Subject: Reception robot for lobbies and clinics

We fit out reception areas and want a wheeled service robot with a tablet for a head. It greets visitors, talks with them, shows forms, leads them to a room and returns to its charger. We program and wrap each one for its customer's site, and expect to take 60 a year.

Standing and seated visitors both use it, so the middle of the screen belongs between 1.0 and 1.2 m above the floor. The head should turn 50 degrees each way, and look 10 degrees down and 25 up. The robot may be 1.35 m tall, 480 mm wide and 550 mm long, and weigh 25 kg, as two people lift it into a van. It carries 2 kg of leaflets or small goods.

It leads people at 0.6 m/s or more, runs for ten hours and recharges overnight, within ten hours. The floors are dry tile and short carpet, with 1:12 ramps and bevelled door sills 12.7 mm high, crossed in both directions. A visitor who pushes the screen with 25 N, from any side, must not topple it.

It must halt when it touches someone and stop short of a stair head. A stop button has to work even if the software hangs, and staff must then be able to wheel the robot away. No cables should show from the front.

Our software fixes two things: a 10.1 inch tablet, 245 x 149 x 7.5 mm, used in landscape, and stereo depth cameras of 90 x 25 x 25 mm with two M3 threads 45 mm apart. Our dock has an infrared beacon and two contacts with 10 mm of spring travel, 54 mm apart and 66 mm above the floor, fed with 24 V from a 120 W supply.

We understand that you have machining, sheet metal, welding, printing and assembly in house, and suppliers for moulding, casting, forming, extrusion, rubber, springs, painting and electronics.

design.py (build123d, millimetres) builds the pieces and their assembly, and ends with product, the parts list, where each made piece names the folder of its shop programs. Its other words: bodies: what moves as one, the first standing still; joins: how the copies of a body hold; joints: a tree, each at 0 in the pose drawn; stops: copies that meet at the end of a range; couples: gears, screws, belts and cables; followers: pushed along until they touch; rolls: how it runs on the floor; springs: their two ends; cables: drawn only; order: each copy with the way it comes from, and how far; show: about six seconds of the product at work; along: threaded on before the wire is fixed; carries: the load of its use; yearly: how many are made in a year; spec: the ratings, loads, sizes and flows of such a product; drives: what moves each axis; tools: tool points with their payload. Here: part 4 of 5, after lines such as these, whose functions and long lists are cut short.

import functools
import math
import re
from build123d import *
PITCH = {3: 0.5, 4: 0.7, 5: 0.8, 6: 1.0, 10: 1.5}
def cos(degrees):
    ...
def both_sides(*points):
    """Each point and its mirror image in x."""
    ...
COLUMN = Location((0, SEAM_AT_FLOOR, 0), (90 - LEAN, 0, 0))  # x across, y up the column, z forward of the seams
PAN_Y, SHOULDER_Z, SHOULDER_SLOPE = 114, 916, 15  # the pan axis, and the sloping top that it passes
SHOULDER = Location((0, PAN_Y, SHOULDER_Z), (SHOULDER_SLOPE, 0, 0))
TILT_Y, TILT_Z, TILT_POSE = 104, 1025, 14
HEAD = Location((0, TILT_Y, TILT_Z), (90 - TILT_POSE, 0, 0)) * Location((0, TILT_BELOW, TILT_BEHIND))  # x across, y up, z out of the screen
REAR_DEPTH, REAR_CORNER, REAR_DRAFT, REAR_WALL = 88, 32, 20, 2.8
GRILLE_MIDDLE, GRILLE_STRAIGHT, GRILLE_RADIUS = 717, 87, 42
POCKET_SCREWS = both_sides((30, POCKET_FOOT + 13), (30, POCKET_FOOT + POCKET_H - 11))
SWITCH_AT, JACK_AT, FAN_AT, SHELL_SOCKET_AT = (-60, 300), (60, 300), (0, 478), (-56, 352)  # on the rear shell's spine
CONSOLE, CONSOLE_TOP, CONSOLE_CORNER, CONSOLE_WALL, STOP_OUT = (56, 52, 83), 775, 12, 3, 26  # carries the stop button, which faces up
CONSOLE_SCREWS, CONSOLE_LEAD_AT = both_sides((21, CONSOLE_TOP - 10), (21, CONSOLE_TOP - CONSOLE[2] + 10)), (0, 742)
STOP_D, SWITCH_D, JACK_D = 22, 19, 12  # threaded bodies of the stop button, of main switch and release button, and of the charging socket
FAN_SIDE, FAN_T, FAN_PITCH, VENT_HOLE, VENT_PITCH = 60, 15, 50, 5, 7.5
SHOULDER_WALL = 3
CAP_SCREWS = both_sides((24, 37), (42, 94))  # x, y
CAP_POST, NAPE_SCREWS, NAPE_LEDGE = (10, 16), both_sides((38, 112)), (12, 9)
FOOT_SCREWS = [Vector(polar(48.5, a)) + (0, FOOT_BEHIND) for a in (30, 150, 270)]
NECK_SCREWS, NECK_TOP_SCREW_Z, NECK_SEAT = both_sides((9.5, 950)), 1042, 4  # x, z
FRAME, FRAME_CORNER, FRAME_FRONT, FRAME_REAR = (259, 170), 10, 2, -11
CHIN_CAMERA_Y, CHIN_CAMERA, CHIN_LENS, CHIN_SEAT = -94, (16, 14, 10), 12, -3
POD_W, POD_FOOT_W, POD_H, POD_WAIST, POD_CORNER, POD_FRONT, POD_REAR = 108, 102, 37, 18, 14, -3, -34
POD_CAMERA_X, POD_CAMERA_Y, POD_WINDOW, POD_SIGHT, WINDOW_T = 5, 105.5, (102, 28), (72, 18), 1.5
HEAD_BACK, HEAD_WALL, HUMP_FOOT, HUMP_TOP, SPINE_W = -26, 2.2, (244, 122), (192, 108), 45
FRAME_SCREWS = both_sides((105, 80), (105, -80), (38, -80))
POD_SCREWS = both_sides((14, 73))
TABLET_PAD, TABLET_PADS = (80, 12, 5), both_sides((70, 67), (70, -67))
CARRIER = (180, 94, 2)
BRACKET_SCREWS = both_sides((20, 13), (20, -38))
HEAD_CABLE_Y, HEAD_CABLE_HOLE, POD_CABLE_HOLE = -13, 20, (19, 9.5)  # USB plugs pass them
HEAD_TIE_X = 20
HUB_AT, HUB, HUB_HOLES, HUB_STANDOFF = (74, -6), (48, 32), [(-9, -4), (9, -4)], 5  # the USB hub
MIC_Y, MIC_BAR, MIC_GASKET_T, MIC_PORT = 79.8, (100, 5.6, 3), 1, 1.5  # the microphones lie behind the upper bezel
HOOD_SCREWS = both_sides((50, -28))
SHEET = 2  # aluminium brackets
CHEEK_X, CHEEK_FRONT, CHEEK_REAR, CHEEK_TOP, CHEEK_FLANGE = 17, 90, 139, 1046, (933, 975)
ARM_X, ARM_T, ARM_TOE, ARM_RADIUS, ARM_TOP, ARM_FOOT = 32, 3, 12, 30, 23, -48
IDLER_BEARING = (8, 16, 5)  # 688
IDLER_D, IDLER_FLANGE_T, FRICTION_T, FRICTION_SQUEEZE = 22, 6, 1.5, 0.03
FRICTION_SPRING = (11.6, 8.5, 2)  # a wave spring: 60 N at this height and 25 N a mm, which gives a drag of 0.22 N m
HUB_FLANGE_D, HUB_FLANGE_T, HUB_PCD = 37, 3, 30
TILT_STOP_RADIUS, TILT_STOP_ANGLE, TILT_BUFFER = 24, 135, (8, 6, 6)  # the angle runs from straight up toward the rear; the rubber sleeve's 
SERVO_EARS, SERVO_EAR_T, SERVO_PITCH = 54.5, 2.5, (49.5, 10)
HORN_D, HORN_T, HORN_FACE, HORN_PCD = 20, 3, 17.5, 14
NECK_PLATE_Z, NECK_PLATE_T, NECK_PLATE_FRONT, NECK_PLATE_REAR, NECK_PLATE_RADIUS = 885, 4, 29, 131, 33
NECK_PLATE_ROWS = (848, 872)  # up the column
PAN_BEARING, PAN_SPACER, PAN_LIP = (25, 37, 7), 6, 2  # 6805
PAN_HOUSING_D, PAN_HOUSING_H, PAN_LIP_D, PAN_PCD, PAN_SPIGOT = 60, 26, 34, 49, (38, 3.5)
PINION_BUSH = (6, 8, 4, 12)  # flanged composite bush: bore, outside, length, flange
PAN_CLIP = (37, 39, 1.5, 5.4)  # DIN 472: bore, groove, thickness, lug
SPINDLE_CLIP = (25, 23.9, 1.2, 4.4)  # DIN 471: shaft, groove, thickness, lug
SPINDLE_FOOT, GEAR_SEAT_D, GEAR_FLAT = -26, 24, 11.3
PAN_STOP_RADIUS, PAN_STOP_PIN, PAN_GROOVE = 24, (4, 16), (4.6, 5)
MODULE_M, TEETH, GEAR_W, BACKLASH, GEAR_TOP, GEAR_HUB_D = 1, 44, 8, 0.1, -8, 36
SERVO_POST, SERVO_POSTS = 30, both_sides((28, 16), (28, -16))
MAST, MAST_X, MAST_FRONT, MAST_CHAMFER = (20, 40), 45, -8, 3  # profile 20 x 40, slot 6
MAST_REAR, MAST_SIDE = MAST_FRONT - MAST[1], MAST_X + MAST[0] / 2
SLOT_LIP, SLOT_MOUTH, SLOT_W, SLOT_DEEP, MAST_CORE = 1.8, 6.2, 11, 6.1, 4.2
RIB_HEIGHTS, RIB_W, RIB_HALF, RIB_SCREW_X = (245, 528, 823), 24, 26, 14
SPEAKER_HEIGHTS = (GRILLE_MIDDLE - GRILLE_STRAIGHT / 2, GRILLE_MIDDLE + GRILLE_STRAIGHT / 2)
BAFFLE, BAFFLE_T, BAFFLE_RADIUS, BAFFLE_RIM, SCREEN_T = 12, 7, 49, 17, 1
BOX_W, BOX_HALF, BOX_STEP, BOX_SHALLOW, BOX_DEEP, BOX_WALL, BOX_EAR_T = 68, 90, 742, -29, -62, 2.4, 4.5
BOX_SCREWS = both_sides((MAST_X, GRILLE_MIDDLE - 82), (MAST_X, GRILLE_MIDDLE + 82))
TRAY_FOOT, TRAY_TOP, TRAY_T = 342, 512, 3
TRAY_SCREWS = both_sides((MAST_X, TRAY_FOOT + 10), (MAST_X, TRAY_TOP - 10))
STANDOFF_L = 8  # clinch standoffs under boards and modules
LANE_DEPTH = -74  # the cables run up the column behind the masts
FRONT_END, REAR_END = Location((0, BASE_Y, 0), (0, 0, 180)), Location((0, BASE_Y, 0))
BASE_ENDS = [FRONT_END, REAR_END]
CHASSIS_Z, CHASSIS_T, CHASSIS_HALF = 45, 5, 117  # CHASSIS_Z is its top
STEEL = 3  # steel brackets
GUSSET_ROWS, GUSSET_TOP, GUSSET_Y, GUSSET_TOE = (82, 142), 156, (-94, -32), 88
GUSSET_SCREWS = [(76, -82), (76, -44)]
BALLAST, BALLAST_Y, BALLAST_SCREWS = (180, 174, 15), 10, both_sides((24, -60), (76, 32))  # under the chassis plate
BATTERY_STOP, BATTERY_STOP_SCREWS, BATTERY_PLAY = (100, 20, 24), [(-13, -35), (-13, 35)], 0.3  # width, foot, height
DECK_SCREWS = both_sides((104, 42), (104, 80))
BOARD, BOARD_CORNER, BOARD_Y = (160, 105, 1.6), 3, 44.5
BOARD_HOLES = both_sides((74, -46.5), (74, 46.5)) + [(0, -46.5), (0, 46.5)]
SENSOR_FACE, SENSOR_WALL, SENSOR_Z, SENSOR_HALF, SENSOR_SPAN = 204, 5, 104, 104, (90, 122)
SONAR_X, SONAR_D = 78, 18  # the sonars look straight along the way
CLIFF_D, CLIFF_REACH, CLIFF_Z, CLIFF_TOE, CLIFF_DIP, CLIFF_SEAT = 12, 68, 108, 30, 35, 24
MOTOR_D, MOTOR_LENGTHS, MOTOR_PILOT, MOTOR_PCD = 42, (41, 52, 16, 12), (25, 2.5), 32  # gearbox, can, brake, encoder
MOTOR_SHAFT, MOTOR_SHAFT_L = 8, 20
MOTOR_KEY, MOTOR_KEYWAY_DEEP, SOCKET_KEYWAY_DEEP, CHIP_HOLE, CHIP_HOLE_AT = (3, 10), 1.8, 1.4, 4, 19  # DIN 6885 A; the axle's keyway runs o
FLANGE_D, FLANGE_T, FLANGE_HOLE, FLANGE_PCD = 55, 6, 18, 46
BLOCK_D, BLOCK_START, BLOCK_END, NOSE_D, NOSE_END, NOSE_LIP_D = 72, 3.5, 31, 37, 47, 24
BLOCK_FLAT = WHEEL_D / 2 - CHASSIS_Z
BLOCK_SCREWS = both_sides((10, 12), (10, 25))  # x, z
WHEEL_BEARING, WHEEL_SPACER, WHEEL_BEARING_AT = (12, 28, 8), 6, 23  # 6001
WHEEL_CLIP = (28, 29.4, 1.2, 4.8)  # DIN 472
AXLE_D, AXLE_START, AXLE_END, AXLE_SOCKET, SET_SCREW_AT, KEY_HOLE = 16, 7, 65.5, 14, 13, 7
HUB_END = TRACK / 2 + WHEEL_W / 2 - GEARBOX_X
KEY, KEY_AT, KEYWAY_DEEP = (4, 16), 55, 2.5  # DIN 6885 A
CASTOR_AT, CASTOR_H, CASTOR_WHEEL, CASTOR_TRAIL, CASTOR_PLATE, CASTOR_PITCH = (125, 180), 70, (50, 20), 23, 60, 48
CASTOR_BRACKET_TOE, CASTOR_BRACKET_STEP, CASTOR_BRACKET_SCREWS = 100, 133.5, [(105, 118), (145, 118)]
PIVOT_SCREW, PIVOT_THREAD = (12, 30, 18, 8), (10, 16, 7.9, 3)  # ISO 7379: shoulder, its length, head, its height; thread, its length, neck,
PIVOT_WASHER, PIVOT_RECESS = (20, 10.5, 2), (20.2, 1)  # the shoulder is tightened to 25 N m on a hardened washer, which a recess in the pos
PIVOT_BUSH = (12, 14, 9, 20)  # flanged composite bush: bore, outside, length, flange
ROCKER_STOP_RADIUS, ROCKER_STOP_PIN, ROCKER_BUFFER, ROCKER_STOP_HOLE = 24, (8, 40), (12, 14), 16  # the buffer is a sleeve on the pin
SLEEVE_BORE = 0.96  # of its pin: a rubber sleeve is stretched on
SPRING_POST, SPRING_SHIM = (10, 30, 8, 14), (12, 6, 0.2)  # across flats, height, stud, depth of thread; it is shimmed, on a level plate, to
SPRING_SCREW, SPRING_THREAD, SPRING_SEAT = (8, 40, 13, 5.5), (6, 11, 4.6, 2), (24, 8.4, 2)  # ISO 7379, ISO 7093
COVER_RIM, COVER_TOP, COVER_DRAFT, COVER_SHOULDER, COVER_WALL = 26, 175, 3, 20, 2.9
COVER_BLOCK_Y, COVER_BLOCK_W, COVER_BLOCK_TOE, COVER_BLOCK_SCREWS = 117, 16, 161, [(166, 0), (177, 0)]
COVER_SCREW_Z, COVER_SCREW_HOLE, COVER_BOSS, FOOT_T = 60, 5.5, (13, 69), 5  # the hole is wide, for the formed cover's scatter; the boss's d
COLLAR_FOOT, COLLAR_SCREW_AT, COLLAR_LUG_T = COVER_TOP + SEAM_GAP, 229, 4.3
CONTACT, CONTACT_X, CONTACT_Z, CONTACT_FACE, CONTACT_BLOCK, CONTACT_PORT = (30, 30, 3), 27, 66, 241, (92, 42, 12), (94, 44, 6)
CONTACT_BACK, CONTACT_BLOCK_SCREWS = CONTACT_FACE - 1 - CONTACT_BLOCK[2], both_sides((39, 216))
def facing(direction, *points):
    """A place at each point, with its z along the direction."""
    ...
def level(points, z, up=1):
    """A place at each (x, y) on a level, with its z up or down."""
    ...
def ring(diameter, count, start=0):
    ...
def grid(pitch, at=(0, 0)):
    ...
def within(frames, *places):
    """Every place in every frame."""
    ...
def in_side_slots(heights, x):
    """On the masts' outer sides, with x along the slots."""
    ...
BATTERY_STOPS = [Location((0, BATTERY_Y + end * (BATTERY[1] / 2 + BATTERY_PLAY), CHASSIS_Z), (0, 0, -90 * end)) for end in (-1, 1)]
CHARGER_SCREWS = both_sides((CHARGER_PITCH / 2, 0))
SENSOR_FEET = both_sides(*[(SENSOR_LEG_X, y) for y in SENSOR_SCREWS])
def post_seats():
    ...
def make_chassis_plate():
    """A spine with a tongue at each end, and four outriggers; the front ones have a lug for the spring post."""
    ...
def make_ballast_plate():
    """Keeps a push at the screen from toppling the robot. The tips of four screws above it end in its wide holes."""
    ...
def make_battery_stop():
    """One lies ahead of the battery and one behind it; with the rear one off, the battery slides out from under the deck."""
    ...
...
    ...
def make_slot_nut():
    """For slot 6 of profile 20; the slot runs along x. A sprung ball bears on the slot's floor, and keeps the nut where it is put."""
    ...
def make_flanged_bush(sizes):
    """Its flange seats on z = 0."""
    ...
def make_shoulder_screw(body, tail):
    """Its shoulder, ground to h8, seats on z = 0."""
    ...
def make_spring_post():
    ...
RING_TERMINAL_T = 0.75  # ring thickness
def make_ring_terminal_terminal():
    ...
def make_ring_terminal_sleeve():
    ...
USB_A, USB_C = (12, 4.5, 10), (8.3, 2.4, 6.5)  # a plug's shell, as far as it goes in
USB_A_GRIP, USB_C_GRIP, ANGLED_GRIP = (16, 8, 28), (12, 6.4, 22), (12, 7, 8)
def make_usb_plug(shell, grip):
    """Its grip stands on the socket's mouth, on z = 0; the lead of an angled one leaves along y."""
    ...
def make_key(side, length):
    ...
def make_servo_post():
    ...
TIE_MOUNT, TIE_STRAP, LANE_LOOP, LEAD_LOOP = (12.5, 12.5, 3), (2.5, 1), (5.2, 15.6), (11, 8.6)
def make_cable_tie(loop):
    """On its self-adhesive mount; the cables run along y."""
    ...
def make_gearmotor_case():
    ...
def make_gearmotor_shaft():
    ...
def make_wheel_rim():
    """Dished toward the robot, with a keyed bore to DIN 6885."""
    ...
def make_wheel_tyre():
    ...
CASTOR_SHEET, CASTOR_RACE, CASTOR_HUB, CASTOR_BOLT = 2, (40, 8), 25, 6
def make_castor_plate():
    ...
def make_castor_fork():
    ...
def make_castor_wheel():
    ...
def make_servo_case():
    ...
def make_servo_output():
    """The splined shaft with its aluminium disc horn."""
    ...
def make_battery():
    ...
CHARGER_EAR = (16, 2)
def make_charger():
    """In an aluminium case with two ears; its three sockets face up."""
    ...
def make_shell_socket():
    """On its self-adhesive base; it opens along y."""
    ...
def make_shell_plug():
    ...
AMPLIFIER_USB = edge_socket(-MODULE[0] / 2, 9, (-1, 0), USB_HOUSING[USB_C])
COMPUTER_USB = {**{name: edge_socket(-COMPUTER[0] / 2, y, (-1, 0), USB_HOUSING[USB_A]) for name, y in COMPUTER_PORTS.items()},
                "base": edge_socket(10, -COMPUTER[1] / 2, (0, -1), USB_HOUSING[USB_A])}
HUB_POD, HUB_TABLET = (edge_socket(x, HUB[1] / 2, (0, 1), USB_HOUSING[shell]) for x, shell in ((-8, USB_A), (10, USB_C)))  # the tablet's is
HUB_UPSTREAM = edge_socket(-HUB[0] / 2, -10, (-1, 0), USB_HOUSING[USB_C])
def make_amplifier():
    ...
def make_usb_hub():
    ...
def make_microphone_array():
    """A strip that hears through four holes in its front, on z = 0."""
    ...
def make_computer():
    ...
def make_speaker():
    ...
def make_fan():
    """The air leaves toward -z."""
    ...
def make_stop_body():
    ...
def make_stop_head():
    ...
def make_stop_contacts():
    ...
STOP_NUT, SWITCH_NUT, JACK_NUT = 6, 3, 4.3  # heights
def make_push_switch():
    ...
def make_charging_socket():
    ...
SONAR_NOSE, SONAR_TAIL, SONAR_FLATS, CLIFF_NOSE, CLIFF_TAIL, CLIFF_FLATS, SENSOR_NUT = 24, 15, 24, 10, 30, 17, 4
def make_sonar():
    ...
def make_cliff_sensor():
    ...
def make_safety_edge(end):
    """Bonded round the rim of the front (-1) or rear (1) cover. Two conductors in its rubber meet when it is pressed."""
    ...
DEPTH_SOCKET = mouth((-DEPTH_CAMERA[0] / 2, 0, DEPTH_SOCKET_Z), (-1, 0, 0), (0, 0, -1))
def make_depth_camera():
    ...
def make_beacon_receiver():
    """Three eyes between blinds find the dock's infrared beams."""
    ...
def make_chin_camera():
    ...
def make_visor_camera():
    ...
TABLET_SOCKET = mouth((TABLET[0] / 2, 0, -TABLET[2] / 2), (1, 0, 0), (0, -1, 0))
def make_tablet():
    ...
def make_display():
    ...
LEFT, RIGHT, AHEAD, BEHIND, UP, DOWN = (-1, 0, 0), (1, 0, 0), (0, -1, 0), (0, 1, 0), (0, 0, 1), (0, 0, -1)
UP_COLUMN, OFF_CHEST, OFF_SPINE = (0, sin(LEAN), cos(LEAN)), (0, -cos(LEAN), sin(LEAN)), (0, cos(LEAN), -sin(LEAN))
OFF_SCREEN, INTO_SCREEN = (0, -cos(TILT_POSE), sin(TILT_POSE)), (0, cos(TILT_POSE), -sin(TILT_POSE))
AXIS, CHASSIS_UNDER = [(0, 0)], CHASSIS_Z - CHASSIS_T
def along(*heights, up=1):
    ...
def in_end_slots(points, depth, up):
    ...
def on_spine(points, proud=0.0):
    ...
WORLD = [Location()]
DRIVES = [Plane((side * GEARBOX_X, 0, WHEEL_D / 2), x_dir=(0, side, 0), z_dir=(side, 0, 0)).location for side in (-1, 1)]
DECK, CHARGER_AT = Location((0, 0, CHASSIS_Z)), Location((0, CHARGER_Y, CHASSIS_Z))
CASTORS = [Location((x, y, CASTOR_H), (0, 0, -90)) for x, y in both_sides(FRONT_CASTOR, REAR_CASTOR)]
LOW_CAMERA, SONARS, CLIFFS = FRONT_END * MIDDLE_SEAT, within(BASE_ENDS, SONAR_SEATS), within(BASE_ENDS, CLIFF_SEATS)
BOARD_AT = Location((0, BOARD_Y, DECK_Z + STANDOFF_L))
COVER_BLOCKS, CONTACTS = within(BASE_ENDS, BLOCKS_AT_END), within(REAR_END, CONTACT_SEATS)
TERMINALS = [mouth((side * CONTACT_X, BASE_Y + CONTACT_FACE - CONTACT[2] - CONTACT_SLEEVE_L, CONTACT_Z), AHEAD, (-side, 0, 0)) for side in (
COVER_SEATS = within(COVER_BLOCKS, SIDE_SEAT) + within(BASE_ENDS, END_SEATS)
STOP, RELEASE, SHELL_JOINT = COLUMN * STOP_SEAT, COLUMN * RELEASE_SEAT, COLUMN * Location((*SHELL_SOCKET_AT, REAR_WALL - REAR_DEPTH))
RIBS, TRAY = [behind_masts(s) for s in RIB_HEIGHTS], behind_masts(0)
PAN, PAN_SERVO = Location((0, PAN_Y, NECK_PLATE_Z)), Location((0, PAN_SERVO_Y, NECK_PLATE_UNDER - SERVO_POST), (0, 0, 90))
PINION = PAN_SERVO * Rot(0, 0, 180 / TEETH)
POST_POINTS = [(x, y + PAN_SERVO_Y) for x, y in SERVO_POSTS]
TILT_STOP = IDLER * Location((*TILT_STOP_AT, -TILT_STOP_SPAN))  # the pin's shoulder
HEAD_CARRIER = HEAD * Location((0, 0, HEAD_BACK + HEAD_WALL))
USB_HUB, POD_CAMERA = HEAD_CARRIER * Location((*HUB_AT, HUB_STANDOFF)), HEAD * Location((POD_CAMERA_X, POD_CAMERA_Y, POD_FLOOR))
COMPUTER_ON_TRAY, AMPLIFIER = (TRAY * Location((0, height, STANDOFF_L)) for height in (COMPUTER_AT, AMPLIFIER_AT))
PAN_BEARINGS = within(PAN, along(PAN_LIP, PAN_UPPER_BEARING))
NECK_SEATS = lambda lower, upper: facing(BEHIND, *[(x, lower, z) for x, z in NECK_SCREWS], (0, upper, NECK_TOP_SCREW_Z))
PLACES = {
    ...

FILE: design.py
    "Sensor bridge": BASE_ENDS, "Ultrasonic sensor": SONARS, "Sonar nut": within(SONARS, along(-SENSOR_WALL, up=-1)),
    "Cliff sensor": CLIFFS, "Cliff sensor nut": within(CLIFFS, along(-SENSOR_WALL, up=-1)),
    "Base depth camera": [LOW_CAMERA], "Base camera plug": [LOW_CAMERA * DEPTH_SOCKET], "Beacon receiver": [REAR_END * MIDDLE_SEAT],
    # Base cover
    "Front base cover": WORLD, "Rear base cover": WORLD, "Front safety edge": WORLD, "Rear safety edge": WORLD, "Cover block": COVER_BLOCKS, "Foot collar": WORLD,
    "Contact block": [REAR_END], "Charging contact": CONTACTS, "Contact sleeve": within(CONTACTS, along(-CONTACT_SLEEVE_L)), "Contact terminal": TERMINALS, "Terminal sleeve": TERMINALS,
    # Column
    "Mast": [COLUMN * Location((x, 0, MAST_MIDDLE), (-90, 0, 0)) for x in (-MAST_X, MAST_X)], "Left gusset": WORLD, "Right gusset": WORLD,
    "Gusset nut": in_side_slots(GUSSET_ROWS, MAST_SIDE - SLOT_LIP), "Neck plate nut": in_side_slots(NECK_PLATE_ROWS, MAST_SIDE - SLOT_LIP),
    "Collar nut": in_side_slots([COLLAR_SCREW_AT], MAST_SIDE - SLOT_LIP),
    "Speaker box nut": in_end_slots(BOX_SCREWS, MAST_FRONT - SLOT_LIP, 1), "Tray nut": in_end_slots(TRAY_SCREWS, MAST_REAR + SLOT_LIP, -1),
    "Shell rib": RIBS, "Lower cleat": [COLUMN], "Middle cleat": [COLUMN], "Upper cleat": [COLUMN], "Front shell": [COLUMN], "Rear shell": [COLUMN], "Rear pocket": [COLUMN],
    "Speaker box": [COLUMN], "Speaker": within(COLUMN, level([(0, s) for s in SPEAKER_HEIGHTS], BAFFLE)), "Speaker screen": within(COLUMN, level([(0, GRILLE_MIDDLE)], BAFFLE_RIM)),
    "Computer tray": [TRAY], "Computer": [COMPUTER_ON_TRAY], "Amplifier": [AMPLIFIER],
    "Computer plug": within(COMPUTER_ON_TRAY, COMPUTER_USB.values()), "Amplifier plug": [AMPLIFIER * AMPLIFIER_USB],
    "Lane tie": within(RIBS, [Location((side * (RIB_HALF + SHEET), (RIB_W - TIE_MOUNT[1]) / 2, MAST_REAR - LANE_DEPTH), (0, 90 * side, 0)) for side in (-1, 1)]),
    "Fan": within(COLUMN, level([FAN_AT], REAR_WALL - REAR_DEPTH)),
    "Stop console": [COLUMN], "Stop button body": [STOP], "Stop button head": [STOP], "Stop button contacts": [STOP], "Stop button nut": within(STOP, along(-CONSOLE_WALL, up=-1)),
    "Brake release button": [RELEASE], "Release button nut": within(RELEASE, along(-CONSOLE_WALL, up=-1)), "Shell socket": [SHELL_JOINT], "Shell plug": [SHELL_JOINT],
    "Main switch": on_spine([SWITCH_AT]), "Charging socket": on_spine([JACK_AT]),
    **{name: within(COLUMN, level([at], REAR_WALL - REAR_DEPTH)) for name, at in (("Main switch nut", SWITCH_AT), ("Charging socket nut", JACK_AT))},
    # Pan joint
    "Neck plate": WORLD, "Pan housing": [PAN], "Pan spindle": [PAN], "Pan bearing inner ring": PAN_BEARINGS, "Pan bearing outer ring": PAN_BEARINGS,
    "Pan stop pin": within(PAN, level([(0, PAN_STOP_RADIUS)], PAN_HOUSING_H - PAN_GROOVE[1] + 1)),
    "Pan spacer": within(PAN, along(PAN_LIP + PAN_BEARING[2])), "Housing circlip": within(PAN, along(PAN_STACK_TOP)), "Spindle circlip": within(PAN, along(PAN_LIP - SPINDLE_CLIP[2])),
    "Spindle gear": within(PAN, along(GEAR_TOP - GEAR_W)), "Servo gear": within(PINION, along(HORN_FACE - HORN_RECESS)),
    "Pinion bush": level([(0, PAN_SERVO_Y)], NECK_PLATE_Z),
    "Pan servo case": [PAN_SERVO], "Pan servo output": [PINION], "Servo plate": within(PAN_SERVO, along(-SHEET)), "Servo post": level(POST_POINTS, NECK_PLATE_UNDER - SERVO_POST),
    # Tilt joint, shoulder and neck
    "Servo cheek": WORLD, "Idler cheek": WORLD, "Tilt servo case": [TILT_SERVO], "Tilt servo output": [TILT_SERVO],
    "Idler pin": [IDLER], "Idler hub": [IDLER], "Balance spring": [IDLER], "Friction washer": within(IDLER, along(IDLER_FLANGE_T)),
    "Idler bearing inner ring": within(IDLER, along(IDLER_SEAT)), "Idler bearing outer ring": within(IDLER, along(IDLER_SEAT)),
    "Friction spring": within(IDLER, along(IDLER_L - FRICTION_SPRING[2])), "Friction spring washer": within(IDLER, along(IDLER_L)),
    "Tilt stop pin, thread lock": [TILT_STOP], "Tilt stop buffer": within(TILT_STOP, along(TILT_BUFFER_AT)), "Servo arm": [HEAD], "Idler arm": [HEAD],
    "Shoulder cap": WORLD, "Nape cover": WORLD, "Visor camera": [VISOR_CAMERA_SEAT], "Neck foot": [SHOULDER], "Neck front": WORLD, "Neck back": WORLD,
    # Head
    "Head frame": [HEAD], "Head back": [HEAD], "Head carrier": [HEAD_CARRIER], "Hinge cover": [HEAD], "Tablet": [HEAD], "Tablet display": [HEAD],
    "Tablet pad": within(HEAD, level(TABLET_PADS, FRAME_REAR)), "Chin camera": within(HEAD, level([(0, CHIN_CAMERA_Y)], CHIN_SEAT)),
    "USB hub": [USB_HUB], "Hub plug": [USB_HUB * HUB_POD], "Hub charging plug": [USB_HUB * HUB_TABLET], "Hub upstream plug": [USB_HUB * HUB_UPSTREAM], "Tablet plug": [HEAD * TABLET_SOCKET],
    "Microphone gasket": within(HEAD, level([(0, MIC_Y)], -MIC_GASKET_T)), "Microphone array": within(HEAD, level([(0, MIC_Y)], -MIC_GASKET_T)),
    "Head lead tie": [HEAD_CARRIER * Location((HEAD_TIE_X, HEAD_CABLE_Y, CARRIER[2]), (0, 0, 90))],
    "Camera pod": [HEAD], "Pod depth camera": [POD_CAMERA], "Pod camera plug": [POD_CAMERA * DEPTH_SOCKET], "Pod window": within(HEAD, level([(0, POD_CAMERA_Y)], POD_FRONT - WINDOW_T)),
}

FASTENERS = {  # catalogue name, and the place of each copy
    "Motor screw": ("ISO10642 M4x12", within(DRIVES, level(ring(MOTOR_PCD, 4), FLANGE_T))),
    "Flange screw": ("ISO4762 M4x30", within(DRIVES, level(ring(FLANGE_PCD, 4, 45), BLOCK_END))),
    "Axle set screw, thread lock": ("ISO4026 M4x4", within(DRIVES, facing(BEHIND, (0, MOTOR_SHAFT / 2 - MOTOR_KEYWAY_DEEP + MOTOR_KEY[0] + 4, SET_SCREW_AT)))),
    "Wheel screw, thread lock": ("ISO7380 M5x12", within(DRIVES, along(HUB_END + 1))),
    "Block screw": ("ISO4762 M5x16", within(DRIVES, facing(AHEAD, *[(x, -BLOCK_FLAT - CHASSIS_T, z) for x, z in BLOCK_SCREWS]))),
    "Post screw": ("ISO10642 M5x16", post_seats()),
    "Eye screw": ("ISO10642 M5x16", eye_seats()),
    "Castor bracket screw": ("ISO7380 M6x10", level(both_sides(*CASTOR_BRACKET_SCREWS), CHASSIS_Z + CHASSIS_T)),
    "Castor screw, thread lock": ("ISO7380 M6x8", within(CASTORS, level(grid((CASTOR_PITCH, CASTOR_PITCH)), -CASTOR_SHEET, -1))),
    "Ballast screw, thread lock": ("ISO10642 M5x20", level(BALLAST_SCREWS, CHASSIS_UNDER - BALLAST[2], -1)),
    "Battery stop screw": ("ISO7380 M4x8", within(BATTERY_STOPS, level(BATTERY_STOP_SCREWS, SHEET))),
    "Charger screw": ("ISO7380 M4x8", within(CHARGER_AT, level(CHARGER_SCREWS, CHARGER_EAR[1]))),
    "Deck screw": ("ISO7380 M4x8", within(DECK, level(DECK_SCREWS, SHEET))),
    "Board standoff": ("STANDOFF M3x8", within(BOARD_AT, level(BOARD_HOLES, -STANDOFF_L))),
    "Board screw": ("ISO7380 M3x6", within(BOARD_AT, level(BOARD_HOLES, BOARD[2]))),
    "Sensor bridge screw": ("ISO7380 M4x10", within(BASE_ENDS, level(SENSOR_FEET, CHASSIS_Z + FOOT_T))),
    "Base camera screw": ("ISO7380 M3x8", within(FRONT_END, MIDDLE_SCREWS)),
    "Beacon receiver screw": ("ISO7380 M3x10", within(REAR_END, MIDDLE_SCREWS)),
    "Cover block screw": ("ISO7380 M4x10", within(COVER_BLOCKS, level(COVER_BLOCK_SCREWS, CHASSIS_Z + FOOT_T))),
    "Cover insert": ("INSERT M4x6", COVER_SEATS[:len(COVER_BLOCKS)]),
    "Bridge insert": ("INSERT M4x6", COVER_SEATS[len(COVER_BLOCKS):]),
    "Cover screw": ("ISO7380 M4x10", within(COVER_SEATS, along(COVER_WALL))),
    "Contact block screw": ("ISO7380 M4x10", within(REAR_END, level(CONTACT_BLOCK_SCREWS, CHASSIS_Z + FOOT_T))),
    "Contact screw": ("ISO10642 M4x25", within(CONTACTS, along(CONTACT[2]))),
    "Contact nut": ("ISO10511 M4", within(TERMINALS, along(RING_TERMINAL_T))),
    "Collar screw": ("ISO7380 M5x10", in_side_slots([COLLAR_SCREW_AT], MAST_SIDE + 0.2 + COLLAR_LUG_T)),
    "Gusset screw": ("ISO7380 M5x8", in_side_slots(GUSSET_ROWS, MAST_SIDE + STEEL)),
    "Gusset foot screw": ("ISO7380 M5x8", level(both_sides(*GUSSET_SCREWS), CHASSIS_Z + STEEL)),
    "Cleat insert": ("INSERT M4x6", within(RIBS, level(both_sides((MAST_X, 0)), -MAST[1]))),
    "Rib screw": ("ISO4762 M4x50", within(RIBS, level(both_sides((MAST_X, 0)), SHEET))),
    "Rib nut": ("CLINCH M4", within(RIBS, level(both_sides((RIB_SCREW_X, 0)), RIB_H - SHEET, -1))),
    "Rear shell screw": ("ISO7380 M4x8", within(RIBS, level(both_sides((RIB_SCREW_X, 0)), RIB_H + REAR_WALL))),
    "Pocket insert": ("INSERT M4x6", within(COLUMN, level(POCKET_SCREWS, -REAR_DEPTH))),
    "Pocket screw": ("ISO7380 M4x8", within(COLUMN, level(POCKET_SCREWS, REAR_WALL - REAR_DEPTH))),
    "Console insert": ("INSERT M4x6", within(COLUMN, level(CONSOLE_SCREWS, -REAR_DEPTH))),
    "Console screw": ("ISO7380 M4x8", within(COLUMN, level(CONSOLE_SCREWS, REAR_WALL - REAR_DEPTH))),
    "Fan screw": ("ISO7380 M4x25", on_spine(grid((FAN_PITCH, FAN_PITCH), FAN_AT))),
    "Fan nut": ("ISO10511 M4", within(COLUMN, level(grid((FAN_PITCH, FAN_PITCH), FAN_AT), REAR_WALL - REAR_DEPTH + FAN_T))),
    "Speaker insert": ("INSERT M3x5", within(COLUMN, level(speaker_screws(), BAFFLE))),
    "Speaker screw": ("ISO7380 M3x6", within(COLUMN, level(speaker_screws(), BAFFLE + 0.8))),
    "Speaker box screw": ("ISO7380 M5x10", within(COLUMN, level(BOX_SCREWS, MAST_FRONT + BOX_EAR_T))),
    "Tray screw": ("ISO7380 M5x8", within(TRAY, level(TRAY_SCREWS, TRAY_T))),
    "Tray standoff": ("STANDOFF M3x8", within(TRAY, level(tray_standoffs(), 0))),
    "Computer screw": ("ISO7380 M3x6", within(TRAY, level(tray_standoffs(), STANDOFF_L + BOARD[2]))),
    "Neck plate washer": ("ISO7089 M5", in_side_slots(NECK_PLATE_ROWS, NECK_PLATE_HALF + NECK_PLATE_T)),
    "Neck plate screw": ("ISO7380 M5x10", in_side_slots(NECK_PLATE_ROWS, NECK_PLATE_HALF + NECK_PLATE_T + WASHERS[5][2])),
    "Housing screw": ("ISO7380 M4x12", within(PAN, level(ring(PAN_PCD, 4, 45), -NECK_PLATE_T, -1))),
    "Gear set screw, thread lock": ("ISO4026 M4x6", within(PAN, facing(RIGHT, (GEAR_FLAT + 6, 0, GEAR_SCREW_Z)))),
    "Servo gear screw": ("ISO7380 M3x12", within(PINION, level(ring(HORN_PCD, 4), HORN_FACE + GEAR_W))),
    "Pan servo screw": ("ISO7380 M3x10", within(PAN_SERVO, level(SERVO_HOLES, SERVO_EAR_T))),
    "Pan servo nut": ("ISO10511 M3", within(PAN_SERVO, level(SERVO_HOLES, -SHEET, -1))),
    "Lower post screw": ("ISO7380 M4x8", level(POST_POINTS, NECK_PLATE_UNDER - SERVO_POST - SHEET, -1)),
    "Upper post screw": ("ISO7380 M4x12", level(POST_POINTS, NECK_PLATE_Z)),
    "Cheek screw": ("ISO7380 M4x8", within(PAN, cheek_screws(CHEEK_X + SHEET))),
    "Tilt servo screw": ("ISO7380 M3x10", within(TILT_SERVO, level(SERVO_HOLES, 0, -1))),
    "Tilt servo nut": ("ISO10511 M3", within(TILT_SERVO, level(SERVO_HOLES, SERVO_EAR_T + SHEET))),
    "Tilt stop nut": ("CLINCH M4", within(TILT_STOP, along(-SHEET, up=-1))),
    "Idler screw, thread lock": ("ISO7380 M5x8", within(IDLER, along(-SHEET, up=-1))),
    "Friction screw, thread lock": ("ISO7380 M5x8", within(IDLER, along(IDLER_L + LARGE_WASHER[2]))),
    "Hub screw": ("ISO7380 M3x6", within(IDLER, level(ring(HUB_PCD, 3), IDLER_ARM + HUB_FLANGE_T))),
    "Horn screw, thread lock": ("ISO7380 M3x6", horn_screws()),
    "Cap insert": ("INSERT M4x6", level(CAP_SCREWS, NECK_PLATE_Z, -1)),
    "Cap screw": ("ISO7380 M4x10", level(CAP_SCREWS, NECK_PLATE_UNDER, -1)),
    "Nape insert": ("INSERT M4x6", level(NAPE_SCREWS, NECK_PLATE_Z, -1)),
    "Nape screw": ("ISO7380 M4x10", level(NAPE_SCREWS, NECK_PLATE_UNDER, -1)),
    "Foot insert": ("INSERT M3x5", within(SHOULDER, level(FOOT_SCREWS, 0, -1))),
    "Foot screw": ("ISO7380 M3x8", within(SHOULDER, level(FOOT_SCREWS, -SHOULDER_WALL * cos(SHOULDER_SLOPE), -1))),
    "Neck insert": ("INSERT M3x5", NECK_SEATS(CHEEK_REAR - SHEET, TILT_Y)),
    "Neck screw": ("ISO7380 M3x12", NECK_SEATS(CHEEK_REAR + NECK_SEAT, TILT_Y + NECK_SEAT + SHEET)),
    "Frame insert": ("INSERT M3x5", within(HEAD, level(FRAME_SCREWS, FRAME_REAR, -1))),
    "Frame screw": ("ISO7380 M3x8", within(HEAD, level(FRAME_SCREWS, HEAD_PLATE, -1))),
    "Arm nut": ("CLINCH M4", within(HEAD, level(sorted(BRACKET_SCREWS), HEAD_BACK - ARM_T, -1))),
    "Bracket screw": ("ISO7380 M4x10", within(HEAD_CARRIER, level(BRACKET_SCREWS, CARRIER[2]))),
    "Carrier standoff": (f"STANDOFF M3x{HUB_STANDOFF}", within(HEAD_CARRIER, level(hub_holes(), 0))),
    "Module screw": ("ISO7380 M3x6", within(USB_HUB, level(HUB_HOLES, BOARD[2]))),
    "Hinge cover nut": ("CLINCH M3", within(HEAD_CARRIER, level(HOOD_SCREWS, CARRIER[2]))),
    "Hinge cover screw": ("ISO7380 M3x10", within(HEAD, level(HOOD_SCREWS, HEAD_BACK - POD_TAB, -1))),
    "Pod insert": ("INSERT M3x5", within(HEAD, level(POD_SCREWS, HEAD_BACK, -1))),
    "Pod screw": ("ISO7380 M3x8", within(HEAD, level(POD_SCREWS, HEAD_BACK - POD_TAB, -1))),
    "Pod camera screw": ("ISO7380 M3x6", within(HEAD, pod_camera_screws(POD_REAR))),
}
PLACES.update({name: places for name, (code, places) in FASTENERS.items()})


def placed(name, piece=None):
    """Every copy of a piece; a fastener is drawn from its catalogue name."""
    return [at * (piece or standard_part(FASTENERS[name][0])) for at in PLACES[name]]


if __name__ == "__main__":
    assembly = Compound(children=[
        *placed("Chassis plate", make_chassis_plate()),  # Chassis plate
        *placed("Ballast plate", make_ballast_plate()),  # Ballast plate
        *placed("Bearing block", make_bearing_block()),  # Bearing block
        *placed("Motor flange", make_motor_flange()),  # Motor flange
        *placed("Wheel axle", make_wheel_axle()),  # Wheel axle
        *placed("Gearmotor case", make_gearmotor_case()),  # Gearmotor case
        *placed("Gearmotor shaft", make_gearmotor_shaft()),  # Gearmotor shaft
        *placed("Wheel rim", make_wheel_rim()),  # Wheel rim
        *placed("Wheel tyre", make_wheel_tyre()),  # Wheel tyre
        *placed("Wheel bearing inner ring", make_inner_ring(WHEEL_BEARING)),  # Wheel bearing inner ring
        *placed("Wheel bearing outer ring", make_outer_ring(WHEEL_BEARING)),  # Wheel bearing outer ring
        *placed("Wheel spacer", make_wheel_spacer()),  # Wheel spacer
        *placed("Wheel circlip", make_circlip(WHEEL_CLIP)),  # Wheel circlip
        *placed("Wheel key", make_key(*KEY)),  # Wheel key
        *placed("Gearmotor key", make_key(*MOTOR_KEY)),  # Gearmotor key
        *placed("Wheel washer", tube(*LARGE_WASHER)),  # Wheel washer
        *placed("Left rocker", make_left_rocker()),  # Left rocker
        *placed("Right rocker", make_right_rocker()),  # Right rocker
        *placed("Pivot post", make_pivot_post()),  # Pivot post
        *placed("Pivot eye", make_pivot_eye()),  # Pivot eye
        *placed("Pivot bush", make_flanged_bush(PIVOT_BUSH)),  # Pivot bush
        *placed("Pivot screw, thread lock", make_shoulder_screw(PIVOT_SCREW, PIVOT_THREAD)),  # Pivot screw, thread lock
        *placed("Pivot washer", tube(*PIVOT_WASHER)),  # Pivot washer
        *placed("Rocker stop pin", make_dowel(*ROCKER_STOP_PIN)),  # Rocker stop pin
        *placed("Rocker buffer", tube(ROCKER_BUFFER[0], round(SLEEVE_BORE * ROCKER_STOP_PIN[0], 1), ROCKER_BUFFER[1])),  # Rocker buffer
        *placed("Spring post shim", tube(*SPRING_SHIM)),  # Spring post shim
        *placed("Spring post, thread lock", make_spring_post()),  # Spring post, thread lock
        *placed("Spring seat", tube(*SPRING_SEAT)),  # Spring seat
        *placed("Rocker spring", make_rocker_spring()),  # Rocker spring
        *placed("Spring washer", tube(*SPRING_SEAT)),  # Spring washer
        *placed("Spring screw, thread lock", make_shoulder_screw(SPRING_SCREW, SPRING_THREAD)),  # Spring screw, thread lock
        *placed("Castor bracket", make_castor_bracket()),  # Castor bracket
        *placed("Castor plate", make_castor_plate()),  # Castor plate
        *placed("Castor fork", make_castor_fork()),  # Castor fork
        *placed("Castor wheel", make_castor_wheel()),  # Castor wheel
        *placed("Battery", make_battery()),  # Battery

        *placed("Battery stop", make_battery_stop()),  # Battery stop
        *placed("Charger", make_charger()),  # Charger
        *placed("Battery pad", make_battery_pad()),  # Battery pad
        *placed("Electronics deck", make_electronics_deck()),  # Electronics deck
        *placed("Controller board", make_controller_board()),  # Controller board
        *placed("Battery lead tie", make_cable_tie(LEAD_LOOP)),  # Battery lead tie
        *placed("Sensor bridge", make_sensor_bridge()),  # Sensor bridge
        *placed("Ultrasonic sensor", make_sonar()),  # Ultrasonic sensor
        *placed("Sonar nut", make_nut(SONAR_D, SONAR_FLATS, SENSOR_NUT)),  # Sonar nut
        *placed("Cliff sensor", make_cliff_sensor()),  # Cliff sensor
        *placed("Cliff sensor nut", make_nut(CLIFF_D, CLIFF_FLATS, SENSOR_NUT)),  # Cliff sensor nut
        *placed("Beacon receiver", make_beacon_receiver()),  # Beacon receiver
        *placed("Base camera plug", make_usb_plug(USB_C, ANGLED_GRIP)),  # Base camera plug
        *placed("Base depth camera", make_depth_camera()),  # Base depth camera
        *placed("Front base cover", make_front_base_cover()),  # Front base cover
        *placed("Rear base cover", make_rear_base_cover()),  # Rear base cover
        *placed("Front safety edge", make_safety_edge(-1)),  # Front safety edge
        *placed("Rear safety edge", make_safety_edge(1)),  # Rear safety edge
        *placed("Cover block", make_cover_block()),  # Cover block
        *placed("Contact block", make_contact_block()),  # Contact block
        *placed("Charging contact", make_charging_contact()),  # Charging contact
        *placed("Contact sleeve", make_contact_sleeve()),  # Contact sleeve
        *placed("Contact terminal", make_ring_terminal_terminal()),  # Contact terminal
        *placed("Terminal sleeve", make_ring_terminal_sleeve()),  # Terminal sleeve
        *placed("Foot collar", make_foot_collar()),  # Foot collar
        *placed("Mast", make_mast()),  # Mast
        *placed("Left gusset", make_left_gusset()),  # Left gusset
        *placed("Right gusset", make_right_gusset()),  # Right gusset
        *placed("Gusset nut", make_slot_nut()),  # Gusset nut
        *placed("Neck plate nut", make_slot_nut()),  # Neck plate nut
        *placed("Collar nut", make_slot_nut()),  # Collar nut
        *placed("Speaker box nut", make_slot_nut()),  # Speaker box nut
        *placed("Tray nut", make_slot_nut()),  # Tray nut
        *placed("Shell rib", make_shell_rib()),  # Shell rib
        *placed("Lower cleat", make_lower_cleat()),  # Lower cleat
        *placed("Middle cleat", make_middle_cleat()),  # Middle cleat
        *placed("Upper cleat", make_upper_cleat()),  # Upper cleat
        *placed("Front shell", make_front_shell()),  # Front shell
        *placed("Rear shell", make_rear_shell()),  # Rear shell
        *placed("Rear pocket", make_rear_pocket()),  # Rear pocket
        *placed("Speaker box", make_speaker_box()),  # Speaker box
        *placed("Speaker", make_speaker()),  # Speaker
        *placed("Speaker screen", make_speaker_screen()),  # Speaker screen
        *placed("Computer tray", make_computer_tray()),  # Computer tray
        *placed("Computer", make_computer()),  # Computer
        *placed("Amplifier", make_amplifier()),  # Amplifier
        *placed("Computer plug", make_usb_plug(USB_A, USB_A_GRIP)),  # Computer plug
        *placed("Amplifier plug", make_usb_plug(USB_C, USB_C_GRIP)),  # Amplifier plug
        *placed("Lane tie", make_cable_tie(LANE_LOOP)),  # Lane tie
        *placed("Fan", make_fan()),  # Fan
        *placed("Shell socket", make_shell_socket()),  # Shell socket
        *placed("Shell plug", make_shell_plug()),  # Shell plug
        *placed("Stop console", make_stop_console()),  # Stop console
        *placed("Stop button body", make_stop_body()),  # Stop button body
        *placed("Stop button head", make_stop_head()),  # Stop button head
        *placed("Stop button contacts", make_stop_contacts()),  # Stop button contacts
        *placed("Brake release button", make_push_switch()),  # Brake release button
        *placed("Release button nut", make_nut(SWITCH_D, 22, SWITCH_NUT)),  # Release button nut
        *placed("Main switch", make_push_switch()),  # Main switch
        *placed("Charging socket", make_charging_socket()),  # Charging socket
        *placed("Stop button nut", tube(29, STOP_D, STOP_NUT)),  # Stop button nut
        *placed("Main switch nut", make_nut(SWITCH_D, 22, SWITCH_NUT)),  # Main switch nut
        *placed("Charging socket nut", make_nut(JACK_D, 14, JACK_NUT)),  # Charging socket nut
        *placed("Neck plate", make_neck_plate()),  # Neck plate
        *placed("Pan housing", make_pan_housing()),  # Pan housing
        *placed("Pan spindle", make_pan_spindle()),  # Pan spindle
        *placed("Pan bearing inner ring", make_inner_ring(PAN_BEARING)),  # Pan bearing inner ring
        *placed("Pan bearing outer ring", make_outer_ring(PAN_BEARING)),  # Pan bearing outer ring
        *placed("Pan stop pin", make_dowel(*PAN_STOP_PIN)),  # Pan stop pin
        *placed("Pan spacer", make_pan_spacer()),  # Pan spacer
        *placed("Housing circlip", make_circlip(PAN_CLIP)),  # Housing circlip
        *placed("Spindle circlip", make_circlip(SPINDLE_CLIP)),  # Spindle circlip
        *placed("Spindle gear", make_spindle_gear()),  # Spindle gear
        *placed("Servo gear", make_servo_gear()),  # Servo gear
        *placed("Pinion bush", make_flanged_bush(PINION_BUSH)),  # Pinion bush
        *placed("Pan servo case", make_servo_case()),  # Pan servo case
        *placed("Pan servo output", make_servo_output()),  # Pan servo output
        *placed("Servo plate", make_servo_plate()),  # Servo plate
        *placed("Servo post", make_servo_post()),  # Servo post
        *placed("Servo cheek", make_servo_cheek()),  # Servo cheek
        *placed("Idler cheek", make_idler_cheek()),  # Idler cheek
        *placed("Tilt servo case", make_servo_case()),  # Tilt servo case
        *placed("Tilt servo output", make_servo_output()),  # Tilt servo output
        *placed("Idler pin", make_idler_pin()),  # Idler pin
        *placed("Idler hub", make_idler_hub()),  # Idler hub
        *placed("Balance spring", make_balance_spring()),  # Balance spring
        *placed("Friction washer", make_friction_washer()),  # Friction washer
        *placed("Friction spring", tube(*FRICTION_SPRING)),  # Friction spring
        *placed("Friction spring washer", tube(*LARGE_WASHER)),  # Friction spring washer
        *placed("Idler bearing inner ring", make_inner_ring(IDLER_BEARING)),  # Idler bearing inner ring
        *placed("Idler bearing outer ring", make_outer_ring(IDLER_BEARING)),  # Idler bearing outer ring
        *placed("Tilt stop pin, thread lock", make_tilt_stop_pin()),  # Tilt stop pin, thread lock
        *placed("Tilt stop buffer", tube(TILT_BUFFER[0], round(SLEEVE_BORE * TILT_BUFFER[1], 1), TILT_BUFFER[2])),  # Tilt stop buffer
        *placed("Servo arm", make_servo_arm()),  # Servo arm
        *placed("Idler arm", make_idler_arm()),  # Idler arm
        *placed("Shoulder cap", make_shoulder_cap()),  # Shoulder cap
        *placed("Nape cover", make_nape_cover()),  # Nape cover
        *placed("Visor camera", make_visor_camera()),  # Visor camera
        *placed("Neck foot", make_neck_foot()),  # Neck foot
        *placed("Neck front", make_neck_front()),  # Neck front
        *placed("Neck back", make_neck_back()),  # Neck back
        *placed("Head frame", make_head_frame()),  # Head frame
        *placed("Head back", make_head_back()),  # Head back
        *placed("Head carrier", make_head_carrier()),  # Head carrier
        *placed("Hinge cover", make_hinge_cover()),  # Hinge cover
        *placed("Tablet", make_tablet()),  # Tablet
        *placed("Tablet display", make_display()),  # Tablet display
        *placed("Tablet pad", make_tablet_pad()),  # Tablet pad
        *placed("Chin camera", make_chin_camera()),  # Chin camera
        *placed("USB hub", make_usb_hub()),  # USB hub
        *placed("Hub plug", make_usb_plug(USB_A, USB_A_GRIP)),  # Hub plug
        *placed("Hub charging plug", make_usb_plug(USB_C, USB_C_GRIP)),  # Hub charging plug
        *placed("Hub upstream plug", make_usb_plug(USB_C, USB_C_GRIP)),  # Hub upstream plug
        *placed("Tablet plug", make_usb_plug(USB_C, ANGLED_GRIP)),  # Tablet plug
        *placed("Microphone array", make_microphone_array()),  # Microphone array
        *placed("Microphone gasket", make_microphone_gasket()),  # Microphone gasket
        *placed("Head lead tie", make_cable_tie(LEAD_LOOP)),  # Head lead tie
        *placed("Camera pod", make_camera_pod()),  # Camera pod
        *placed("Pod depth camera", make_depth_camera()),  # Pod depth camera
        *placed("Pod camera plug", make_usb_plug(USB_C, ANGLED_GRIP)),  # Pod camera plug
        *placed("Pod window", make_pod_window()),  # Pod window
        *placed("Motor screw"),  # Motor screw
        *placed("Flange screw"),  # Flange screw
        *placed("Axle set screw, thread lock"),  # Axle set screw, thread lock
        *placed("Wheel screw, thread lock"),  # Wheel screw, thread lock
        *placed("Block screw"),  # Block screw
        *placed("Post screw"),  # Post screw
        *placed("Eye screw"),  # Eye screw
        *placed("Castor bracket screw"),  # Castor bracket screw
        *placed("Castor screw, thread lock"),  # Castor screw, thread lock
        *placed("Ballast screw, thread lock"),  # Ballast screw, thread lock
        *placed("Battery stop screw"),  # Battery stop screw
        *placed("Charger screw"),  # Charger screw
        *placed("Deck screw"),  # Deck screw
        *placed("Board standoff"),  # Board standoff
        *placed("Board screw"),  # Board screw
        *placed("Sensor bridge screw"),  # Sensor bridge screw
        *placed("Beacon receiver screw"),  # Beacon receiver screw
        *placed("Base camera screw"),  # Base camera screw
        *placed("Cover block screw"),  # Cover block screw
        *placed("Cover insert"),  # Cover insert
        *placed("Bridge insert"),  # Bridge insert
        *placed("Cover screw"),  # Cover screw
        *placed("Contact block screw"),  # Contact block screw
        *placed("Contact screw"),  # Contact screw
        *placed("Contact nut"),  # Contact nut
        *placed("Collar screw"),  # Collar screw
        *placed("Gusset screw"),  # Gusset screw
        *placed("Gusset foot screw"),  # Gusset foot screw
        *placed("Cleat insert"),  # Cleat insert
        *placed("Rib screw"),  # Rib screw
        *placed("Rib nut"),  # Rib nut
        *placed("Rear shell screw"),  # Rear shell screw
        *placed("Pocket insert"),  # Pocket insert
        *placed("Pocket screw"),  # Pocket screw
        *placed("Console insert"),  # Console insert
        *placed("Console screw"),  # Console screw
        *placed("Fan screw"),  # Fan screw
        *placed("Fan nut"),  # Fan nut
        *placed("Speaker insert"),  # Speaker insert
        *placed("Speaker screw"),  # Speaker screw
        *placed("Speaker box screw"),  # Speaker box screw
        *placed("Tray screw"),  # Tray screw
        *placed("Tray standoff"),  # Tray standoff
        *placed("Computer screw"),  # Computer screw
        *placed("Neck plate washer"),  # Neck plate washer
        *placed("Neck plate screw"),  # Neck plate screw
        *placed("Housing screw"),  # Housing screw
        *placed("Gear set screw, thread lock"),  # Gear set screw, thread lock
        *placed("Servo gear screw"),  # Servo gear screw
        *placed("Pan servo screw"),  # Pan servo screw
        *placed("Pan servo nut"),  # Pan servo nut
        *placed("Lower post screw"),  # Lower post screw
        *placed("Upper post screw"),  # Upper post screw
        *placed("Cheek screw"),  # Cheek screw
        *placed("Tilt servo screw"),  # Tilt servo screw
        *placed("Tilt servo nut"),  # Tilt servo nut
        *placed("Tilt stop nut"),  # Tilt stop nut
        *placed("Idler screw, thread lock"),  # Idler screw, thread lock
        *placed("Friction screw, thread lock"),  # Friction screw, thread lock
        *placed("Hub screw"),  # Hub screw
        *placed("Horn screw, thread lock"),  # Horn screw, thread lock
        *placed("Cap insert"),  # Cap insert
        *placed("Cap screw"),  # Cap screw
        *placed("Nape insert"),  # Nape insert
        *placed("Nape screw"),  # Nape screw
        *placed("Foot insert"),  # Foot insert
        *placed("Foot screw"),  # Foot screw
        *placed("Neck insert"),  # Neck insert
        *placed("Neck screw"),  # Neck screw
        *placed("Frame insert"),  # Frame insert
        *placed("Frame screw"),  # Frame screw
        *placed("Arm nut"),  # Arm nut
        *placed("Bracket screw"),  # Bracket screw
        *placed("Carrier standoff"),  # Carrier standoff
        *placed("Module screw"),  # Module screw
        *placed("Hinge cover nut"),  # Hinge cover nut
        *placed("Hinge cover screw"),  # Hinge cover screw
        *placed("Pod insert"),  # Pod insert
        *placed("Pod screw"),  # Pod screw
        *placed("Pod camera screw"),  # Pod camera screw
    ])


# ======== The product


def copies(*names, on=()):
    """The copies' names; `on` keeps those that stand toward one side, or toward each of a list of sides."""
    ways = on if isinstance(on, list) else [on] * bool(on)
    return [f"{name}-{k}" for name in names for k, at in enumerate(PLACES[name], 1) if all(at.position.dot(Vector(way)) > 0 for way in ways)]


def place_of(copy):
    name, number = copy.rsplit("-", 1)
    return PLACES[name][int(number) - 1]


def xyz(vector):
    return [round(v, 4) + 0.0 for v in vector]


def point(frame, *local):
    return xyz((frame * Location(local)).position)


def heading(frame, *local):
    return xyz((frame * Location(local)).position - frame.position)


def made(material, finish, *names, **more):
    return {name: {"folder": name.split(",")[0].lower().replace(" ", "_"), "material": material, "finish": finish, **more} for name in names}


def bought(article, material, finish, grams, *names, **more):
    return {name: {"bought": article, "material": material, "finish": finish, "grams": grams, **more} for name in names}


def threads(d, points, start, end, pitch=None, male=False):
    return [{"male": male, "d": d, "pitch": pitch or PITCH[d], "from": xyz((x, y, start)), "to": xyz((x, y, end))} for x, y in points]


def joined(how, name, *holders):
    """Each copy to its holder; the copies are shared out among the holders in order."""
    ours, theirs = copies(name), copies(*holders)
    return [[copy, theirs[k * len(theirs) // len(ours)], how] for k, copy in enumerate(ours)]


def bring(chosen, way, travel):
    return [{"put": chosen, "from": xyz(way), "travel": travel}]


def fit(*names, travel=30, on=(), only=slice(None)):
    """Brings copies in along their own z (from -z, if the travel is negative); those that come the same way share a step."""
    steps = {}
    for copy in [copy for name in names for copy in copies(name, on=on)[only]]:
        steps.setdefault(tuple(heading(place_of(copy), 0, 0, math.copysign(1, travel))), []).append(copy)
    return [step for way, chosen in steps.items() for step in bring(chosen, way, abs(travel))]


def fit_round_corner(name, first, way, travel):
    """Each copy leaves its place along its own z, and then another way."""
    return [{"put": [copy], "path": [heading(place_of(copy), 0, 0, first), xyz(Vector(way) * travel)]} for copy in copies(name)]


def group(name, first, *steps):
    return [{"group": name, "steps": [{"put": first}, *[step for some in steps for step in some]]}]


FIRST, SECOND = slice(0, 1), slice(1, 2)
SIDES, ENDS = {"left": LEFT, "right": RIGHT}, {"front": AHEAD, "rear": BEHIND}
WHEEL_RINGS, PAN_RINGS, IDLER_RINGS = ([f"{where} bearing {race} ring" for race in ("inner", "outer")] for where in ("Wheel", "Pan", "Idler"))
CASTOR_PARTS = ("Castor plate", "Castor fork", "Castor wheel")
SPRING_STACK = ("Spring post shim", "Spring post, thread lock", "Spring seat", "Rocker spring", "Spring washer", "Spring screw, thread lock")


def castor_steps(corner):
    return bring(copies(*CASTOR_PARTS, on=corner), DOWN, 40) + fit("Castor screw, thread lock", travel=80, on=corner)


def drive_steps(side, way):
    inward = tuple(-v for v in way)
    return [
        *group(f"{side} motor", copies("Gearmotor case", "Gearmotor shaft", on=way), fit("Motor flange", on=way), fit("Motor screw", on=way), fit("Gearmotor key", on=way)),
        *group(f"{side} drive", copies("Bearing block", on=way), fit(*WHEEL_RINGS, travel=-50, on=way, only=FIRST), fit("Wheel spacer", travel=-45, on=way),
               fit(*WHEEL_RINGS, travel=-40, on=way, only=SECOND), fit("Wheel circlip", travel=-30, on=way), fit("Wheel axle", travel=-70, on=way),
               bring([f"@{side} motor"], inward, 30), fit("Flange screw", travel=70, on=way), fit("Axle set screw, thread lock", travel=40, on=way), fit("Wheel key", on=way)),
        *group(f"{side} eye", copies("Pivot eye", on=way), fit("Pivot bush", travel=15, on=way)),
        *group(f"{side} rocker", copies(f"{side.title()} rocker"), bring([f"@{side} eye"], UP, 40), fit("Eye screw", on=way), bring([f"@{side} drive"], UP, 60), fit("Block screw", on=way),
               castor_steps([way, AHEAD])),
        *group(f"{side} post", copies("Pivot post", on=way), fit("Rocker stop pin", travel=45, on=way), fit("Rocker buffer", "Pivot washer", on=way)),
        *group(f"{side} rear castor", copies("Castor bracket", on=way), castor_steps([way, BEHIND])),
        *bring([f"@{side} post"], UP, 30), *fit("Post screw", on=way), *bring([f"@{side} rocker"], way, 200), *fit("Pivot screw, thread lock", travel=60, on=way),
        *[step for name in SPRING_STACK for step in fit(name, travel=60, on=way)],
        *fit("Wheel rim", "Wheel tyre", travel=50, on=way), *fit("Wheel washer", on=way), *fit("Wheel screw, thread lock", on=way),
        *bring([f"@{side} rear castor"], UP, 80), *fit("Castor bracket screw", travel=40, on=way)]


def mast_steps(side, way):
    nuts = copies("Gusset nut", "Collar nut", "Tray nut", "Speaker box nut", "Neck plate nut", on=way)
    return [*group(f"{side} mast", copies("Mast", on=way), bring(nuts, UP_COLUMN, round(MAST_TOP)), bring(copies(f"{side.title()} gusset"), way, 30), fit("Gusset screw", on=way)),
            *bring([f"@{side} mast"], UP, 30), *fit("Gusset foot screw", on=way)]


def with_inserts(name, piece, insert, k=0):
    """A piece with its share of the inserts."""
    count = len(PLACES[insert]) // len(PLACES[piece])
    return group(name, copies(piece)[k:k + 1], fit(insert, travel=12, only=slice(k * count, (k + 1) * count)))


def bridge_steps(end, way, unit, screw, *more):
    return [*group(f"{end} bridge", copies("Sensor bridge")[FIRST if way == AHEAD else SECOND], fit("Bridge insert", travel=12, on=way), fit("Ultrasonic sensor", on=way), fit("Sonar nut", travel=22, on=way),
                   fit("Cliff sensor", travel=45, on=way), fit("Cliff sensor nut", travel=35, on=way), fit(unit), fit(screw)),
            *bring([f"@{end} bridge"], UP, 50), *fit("Sensor bridge screw", travel=90, on=way), *[step for some in more for step in some]]


def rib_steps(k):
    own = slice(2 * k, 2 * k + 2)
    return group(f"rib {k + 1}", copies("Shell rib")[k:k + 1], fit("Rib nut", "Lane tie", travel=12, only=own)) + bring([f"@rib {k + 1}"], OFF_SPINE, 50)


CLEATS, ARMS = ("Lower cleat", "Middle cleat", "Upper cleat"), ("Idler arm", "Servo arm")
ORDER = [
    {"put": copies("Chassis plate")}, *bring(copies("Ballast plate"), DOWN, 30), *fit("Ballast screw, thread lock"), *fit("Battery stop", only=FIRST), *fit("Battery stop screw", travel=40, only=slice(0, 2)),
    *[step for side, way in SIDES.items() for step in drive_steps(side, way)],
    *[step for side, way in SIDES.items() for step in mast_steps(side, way)],
    # Controller, charger and sensors
    *group("deck", copies("Electronics deck"), fit("Board standoff", travel=-12), fit("Battery pad", travel=-12), fit("Battery lead tie"), fit("Controller board"), fit("Board screw")),
    {"put": ["@deck"], "path": [[0, 0, 82], [0, 200, 0]]}, *fit("Deck screw", travel=100),
    *fit("Charger"), *fit("Charger screw", travel=40),
    *group("contacts", copies("Contact block"), fit("Charging contact"), fit("Contact sleeve", travel=-14), fit("Contact screw"), fit("Contact terminal", "Terminal sleeve", travel=14), fit("Contact nut", travel=14)),
    *bring(["@contacts"], UP, 40), *fit("Contact block screw", travel=50),
    *bridge_steps("front", AHEAD, "Base depth camera", "Base camera screw", fit_round_corner("Base camera plug", 7, UP, 30)), *bridge_steps("rear", BEHIND, "Beacon receiver", "Beacon receiver screw"),
    *[step for k in range(len(COVER_BLOCKS)) for step in with_inserts(f"cover block {k + 1}", "Cover block", "Cover insert", k) + bring([f"@cover block {k + 1}"], UP, 30)], *fit("Cover block screw"),
    *bring(copies("Foot collar"), UP_COLUMN, 740), *fit("Collar screw", travel=100),
    # Column
    *group("speakers", copies("Speaker box"), fit("Speaker insert"), fit("Speaker", travel=45), fit("Speaker screw"), fit("Speaker screen")),
    *bring(["@speakers"], OFF_CHEST, 110), *fit("Speaker box screw"),
    *group("tray", copies("Computer tray"), fit("Tray standoff", travel=-12), fit("Computer", "Amplifier"), fit("Computer screw")),
    *bring(["@tray"], OFF_SPINE, 30), *fit("Tray screw"), *fit("Computer plug", "Amplifier plug"),
    *[step for k, cleat in enumerate(CLEATS) for step in group(cleat.lower(), copies(cleat), fit("Cleat insert", travel=12, only=slice(2 * k, 2 * k + 2)))],
    *group("chest", copies("Front shell"), *[bring([f"@{cleat.lower()}"], OFF_SPINE, 60) for cleat in CLEATS]),
    *bring(["@chest"], OFF_CHEST, 80),
    *[step for k in range(len(RIBS)) for step in rib_steps(k)], *fit("Rib screw", travel=60),
    # Neck and shoulder cap, built on the bench with both servos centred
    *group("pan bearing", copies("Pan housing"), fit(*PAN_RINGS, only=FIRST), fit("Pan spacer"), fit(*PAN_RINGS, only=SECOND), fit("Housing circlip")),
    *group("spindle", copies("Pan spindle"), fit("Pan stop pin")),
    *group("pan servo", copies("Servo plate"), fit("Pan servo case", "Pan servo output", travel=40), fit("Pan servo screw"), fit("Pan servo nut"), fit("Servo gear"), fit("Servo gear screw")),
    *group("servo cheek", copies("Servo cheek"), fit("Tilt stop nut"), fit("Tilt servo case", "Tilt servo output", travel=-30), fit("Tilt servo screw", travel=40), fit("Tilt servo nut")),
    *group("idler cheek", copies("Idler cheek"), fit("Idler pin"), fit("Idler screw, thread lock"), fit("Friction washer")),
    *with_inserts("neck front", "Neck front", "Neck insert"), *with_inserts("foot", "Neck foot", "Foot insert"), *with_inserts("nape", "Nape cover", "Nape insert"),
    *group("cap", copies("Shoulder cap"), fit("Cap insert", travel=12), fit("Visor camera", travel=-24), bring(["@foot"], UP, 30), fit("Foot screw", travel=12)),
    *group("neck", copies("Neck plate"), fit("Pinion bush"), bring(["@pan bearing"], UP, 30), fit("Housing screw", travel=60), bring(["@spindle"], UP, 60), fit("Spindle circlip", travel=-60),
           fit("Spindle gear", travel=-60), fit("Gear set screw, thread lock", travel=20), fit("Servo post", travel=-50), fit("Upper post screw", travel=40),
           bring(["@pan servo"], DOWN, 60), fit("Lower post screw"), bring(["@servo cheek"], RIGHT, 50), bring(["@idler cheek"], LEFT, 60), fit("Cheek screw"),
           bring(["@neck front"], AHEAD, 70), bring(copies("Neck back"), BEHIND, 50), fit("Neck screw", travel=45), bring(["@cap"], UP, 240), fit("Cap screw", travel=120)),
    *bring(["@neck"], UP_COLUMN, 80), *fit("Neck plate washer"), *fit("Neck plate screw", travel=50),
    *bring(["@nape"], BEHIND, 140), *fit("Nape screw", travel=120),
    # Back; it is plugged to its harness while it stands off the column
    *with_inserts("pocket", "Rear pocket", "Pocket insert"),
    *group("console", copies("Stop console"), fit("Console insert", travel=12), fit("Stop button body", "Stop button head"), fit_round_corner("Stop button nut", 11, OFF_CHEST, 50),
           bring(copies("Stop button contacts"), OFF_CHEST, 50), fit("Brake release button", travel=45), fit("Release button nut", travel=60)),
    *group("back", copies("Rear shell"), bring(["@pocket"], OFF_SPINE, 30), fit("Pocket screw"), bring(["@console"], OFF_SPINE, 30), fit("Console screw"), fit("Fan"), fit("Fan screw"), fit("Fan nut"),
           fit("Main switch", "Charging socket", travel=45), fit("Main switch nut", "Charging socket nut", travel=45), fit("Shell socket"), bring(copies("Shell plug"), UP_COLUMN, 20)),
    *bring(["@back"], OFF_SPINE, 110), *fit("Rear shell screw"),
    # The bare arms go on first. The idler arm is hooked to the slack spring and centred by its hub; it is then swung down, and the stop pin, screwed in, keeps it wound. It is drawn as wound
    *[step for side, name in zip(SIDES.values(), ARMS) for step in group(name.lower(), copies(name), fit("Arm nut", travel=12, on=side))],
    *group("hub", copies("Idler hub"), fit(*IDLER_RINGS, travel=20)), *group("tilt stop", copies("Tilt stop pin, thread lock"), fit("Tilt stop buffer")),
    *fit("Balance spring"), *bring(["@idler arm"], LEFT, 30), *bring(["@hub"], LEFT, 20), *fit("Hub screw"), *fit("Friction spring"), *fit("Friction spring washer"),
    *fit("Friction screw, thread lock"), *bring(["@tilt stop"], LEFT, 70), *bring(["@servo arm"], RIGHT, 30), *fit("Horn screw, thread lock"),
    # Head: its back is screwed to the arms from inside, the leads are plugged, and the face closes it
    *group("carrier", copies("Head carrier"), fit("Hinge cover nut"), fit("Carrier standoff", travel=-12), fit("USB hub", "Head lead tie"), fit("Module screw")),
    *group("tablet", copies("Tablet", "Tablet display"), fit("Tablet plug")), *group("pod camera", copies("Pod depth camera"), fit("Pod camera plug")),
    *group("face", copies("Head frame"), fit("Frame insert"), bring(["@tablet"], INTO_SCREEN, 30), fit("Chin camera", "Microphone gasket", travel=-30), fit("Microphone array", travel=-30)),
    *group("pod", copies("Camera pod"), bring(["@pod camera"], OFF_SCREEN, 40), fit("Pod camera screw"), fit("Pod window")),
    *group("head back", copies("Head back"), fit("Pod insert"), fit("Tablet pad"), bring(["@pod"], INTO_SCREEN, 40), fit("Pod screw")),
    *bring(["@head back"], OFF_SCREEN, 40), *bring(["@carrier"], OFF_SCREEN, 30), *fit("Bracket screw"),
    *fit_round_corner("Hub plug", 11, OFF_SCREEN, 30), *fit_round_corner("Hub charging plug", 6.6, OFF_SCREEN, 30), *fit_round_corner("Hub upstream plug", 6.6, OFF_SCREEN, 30),
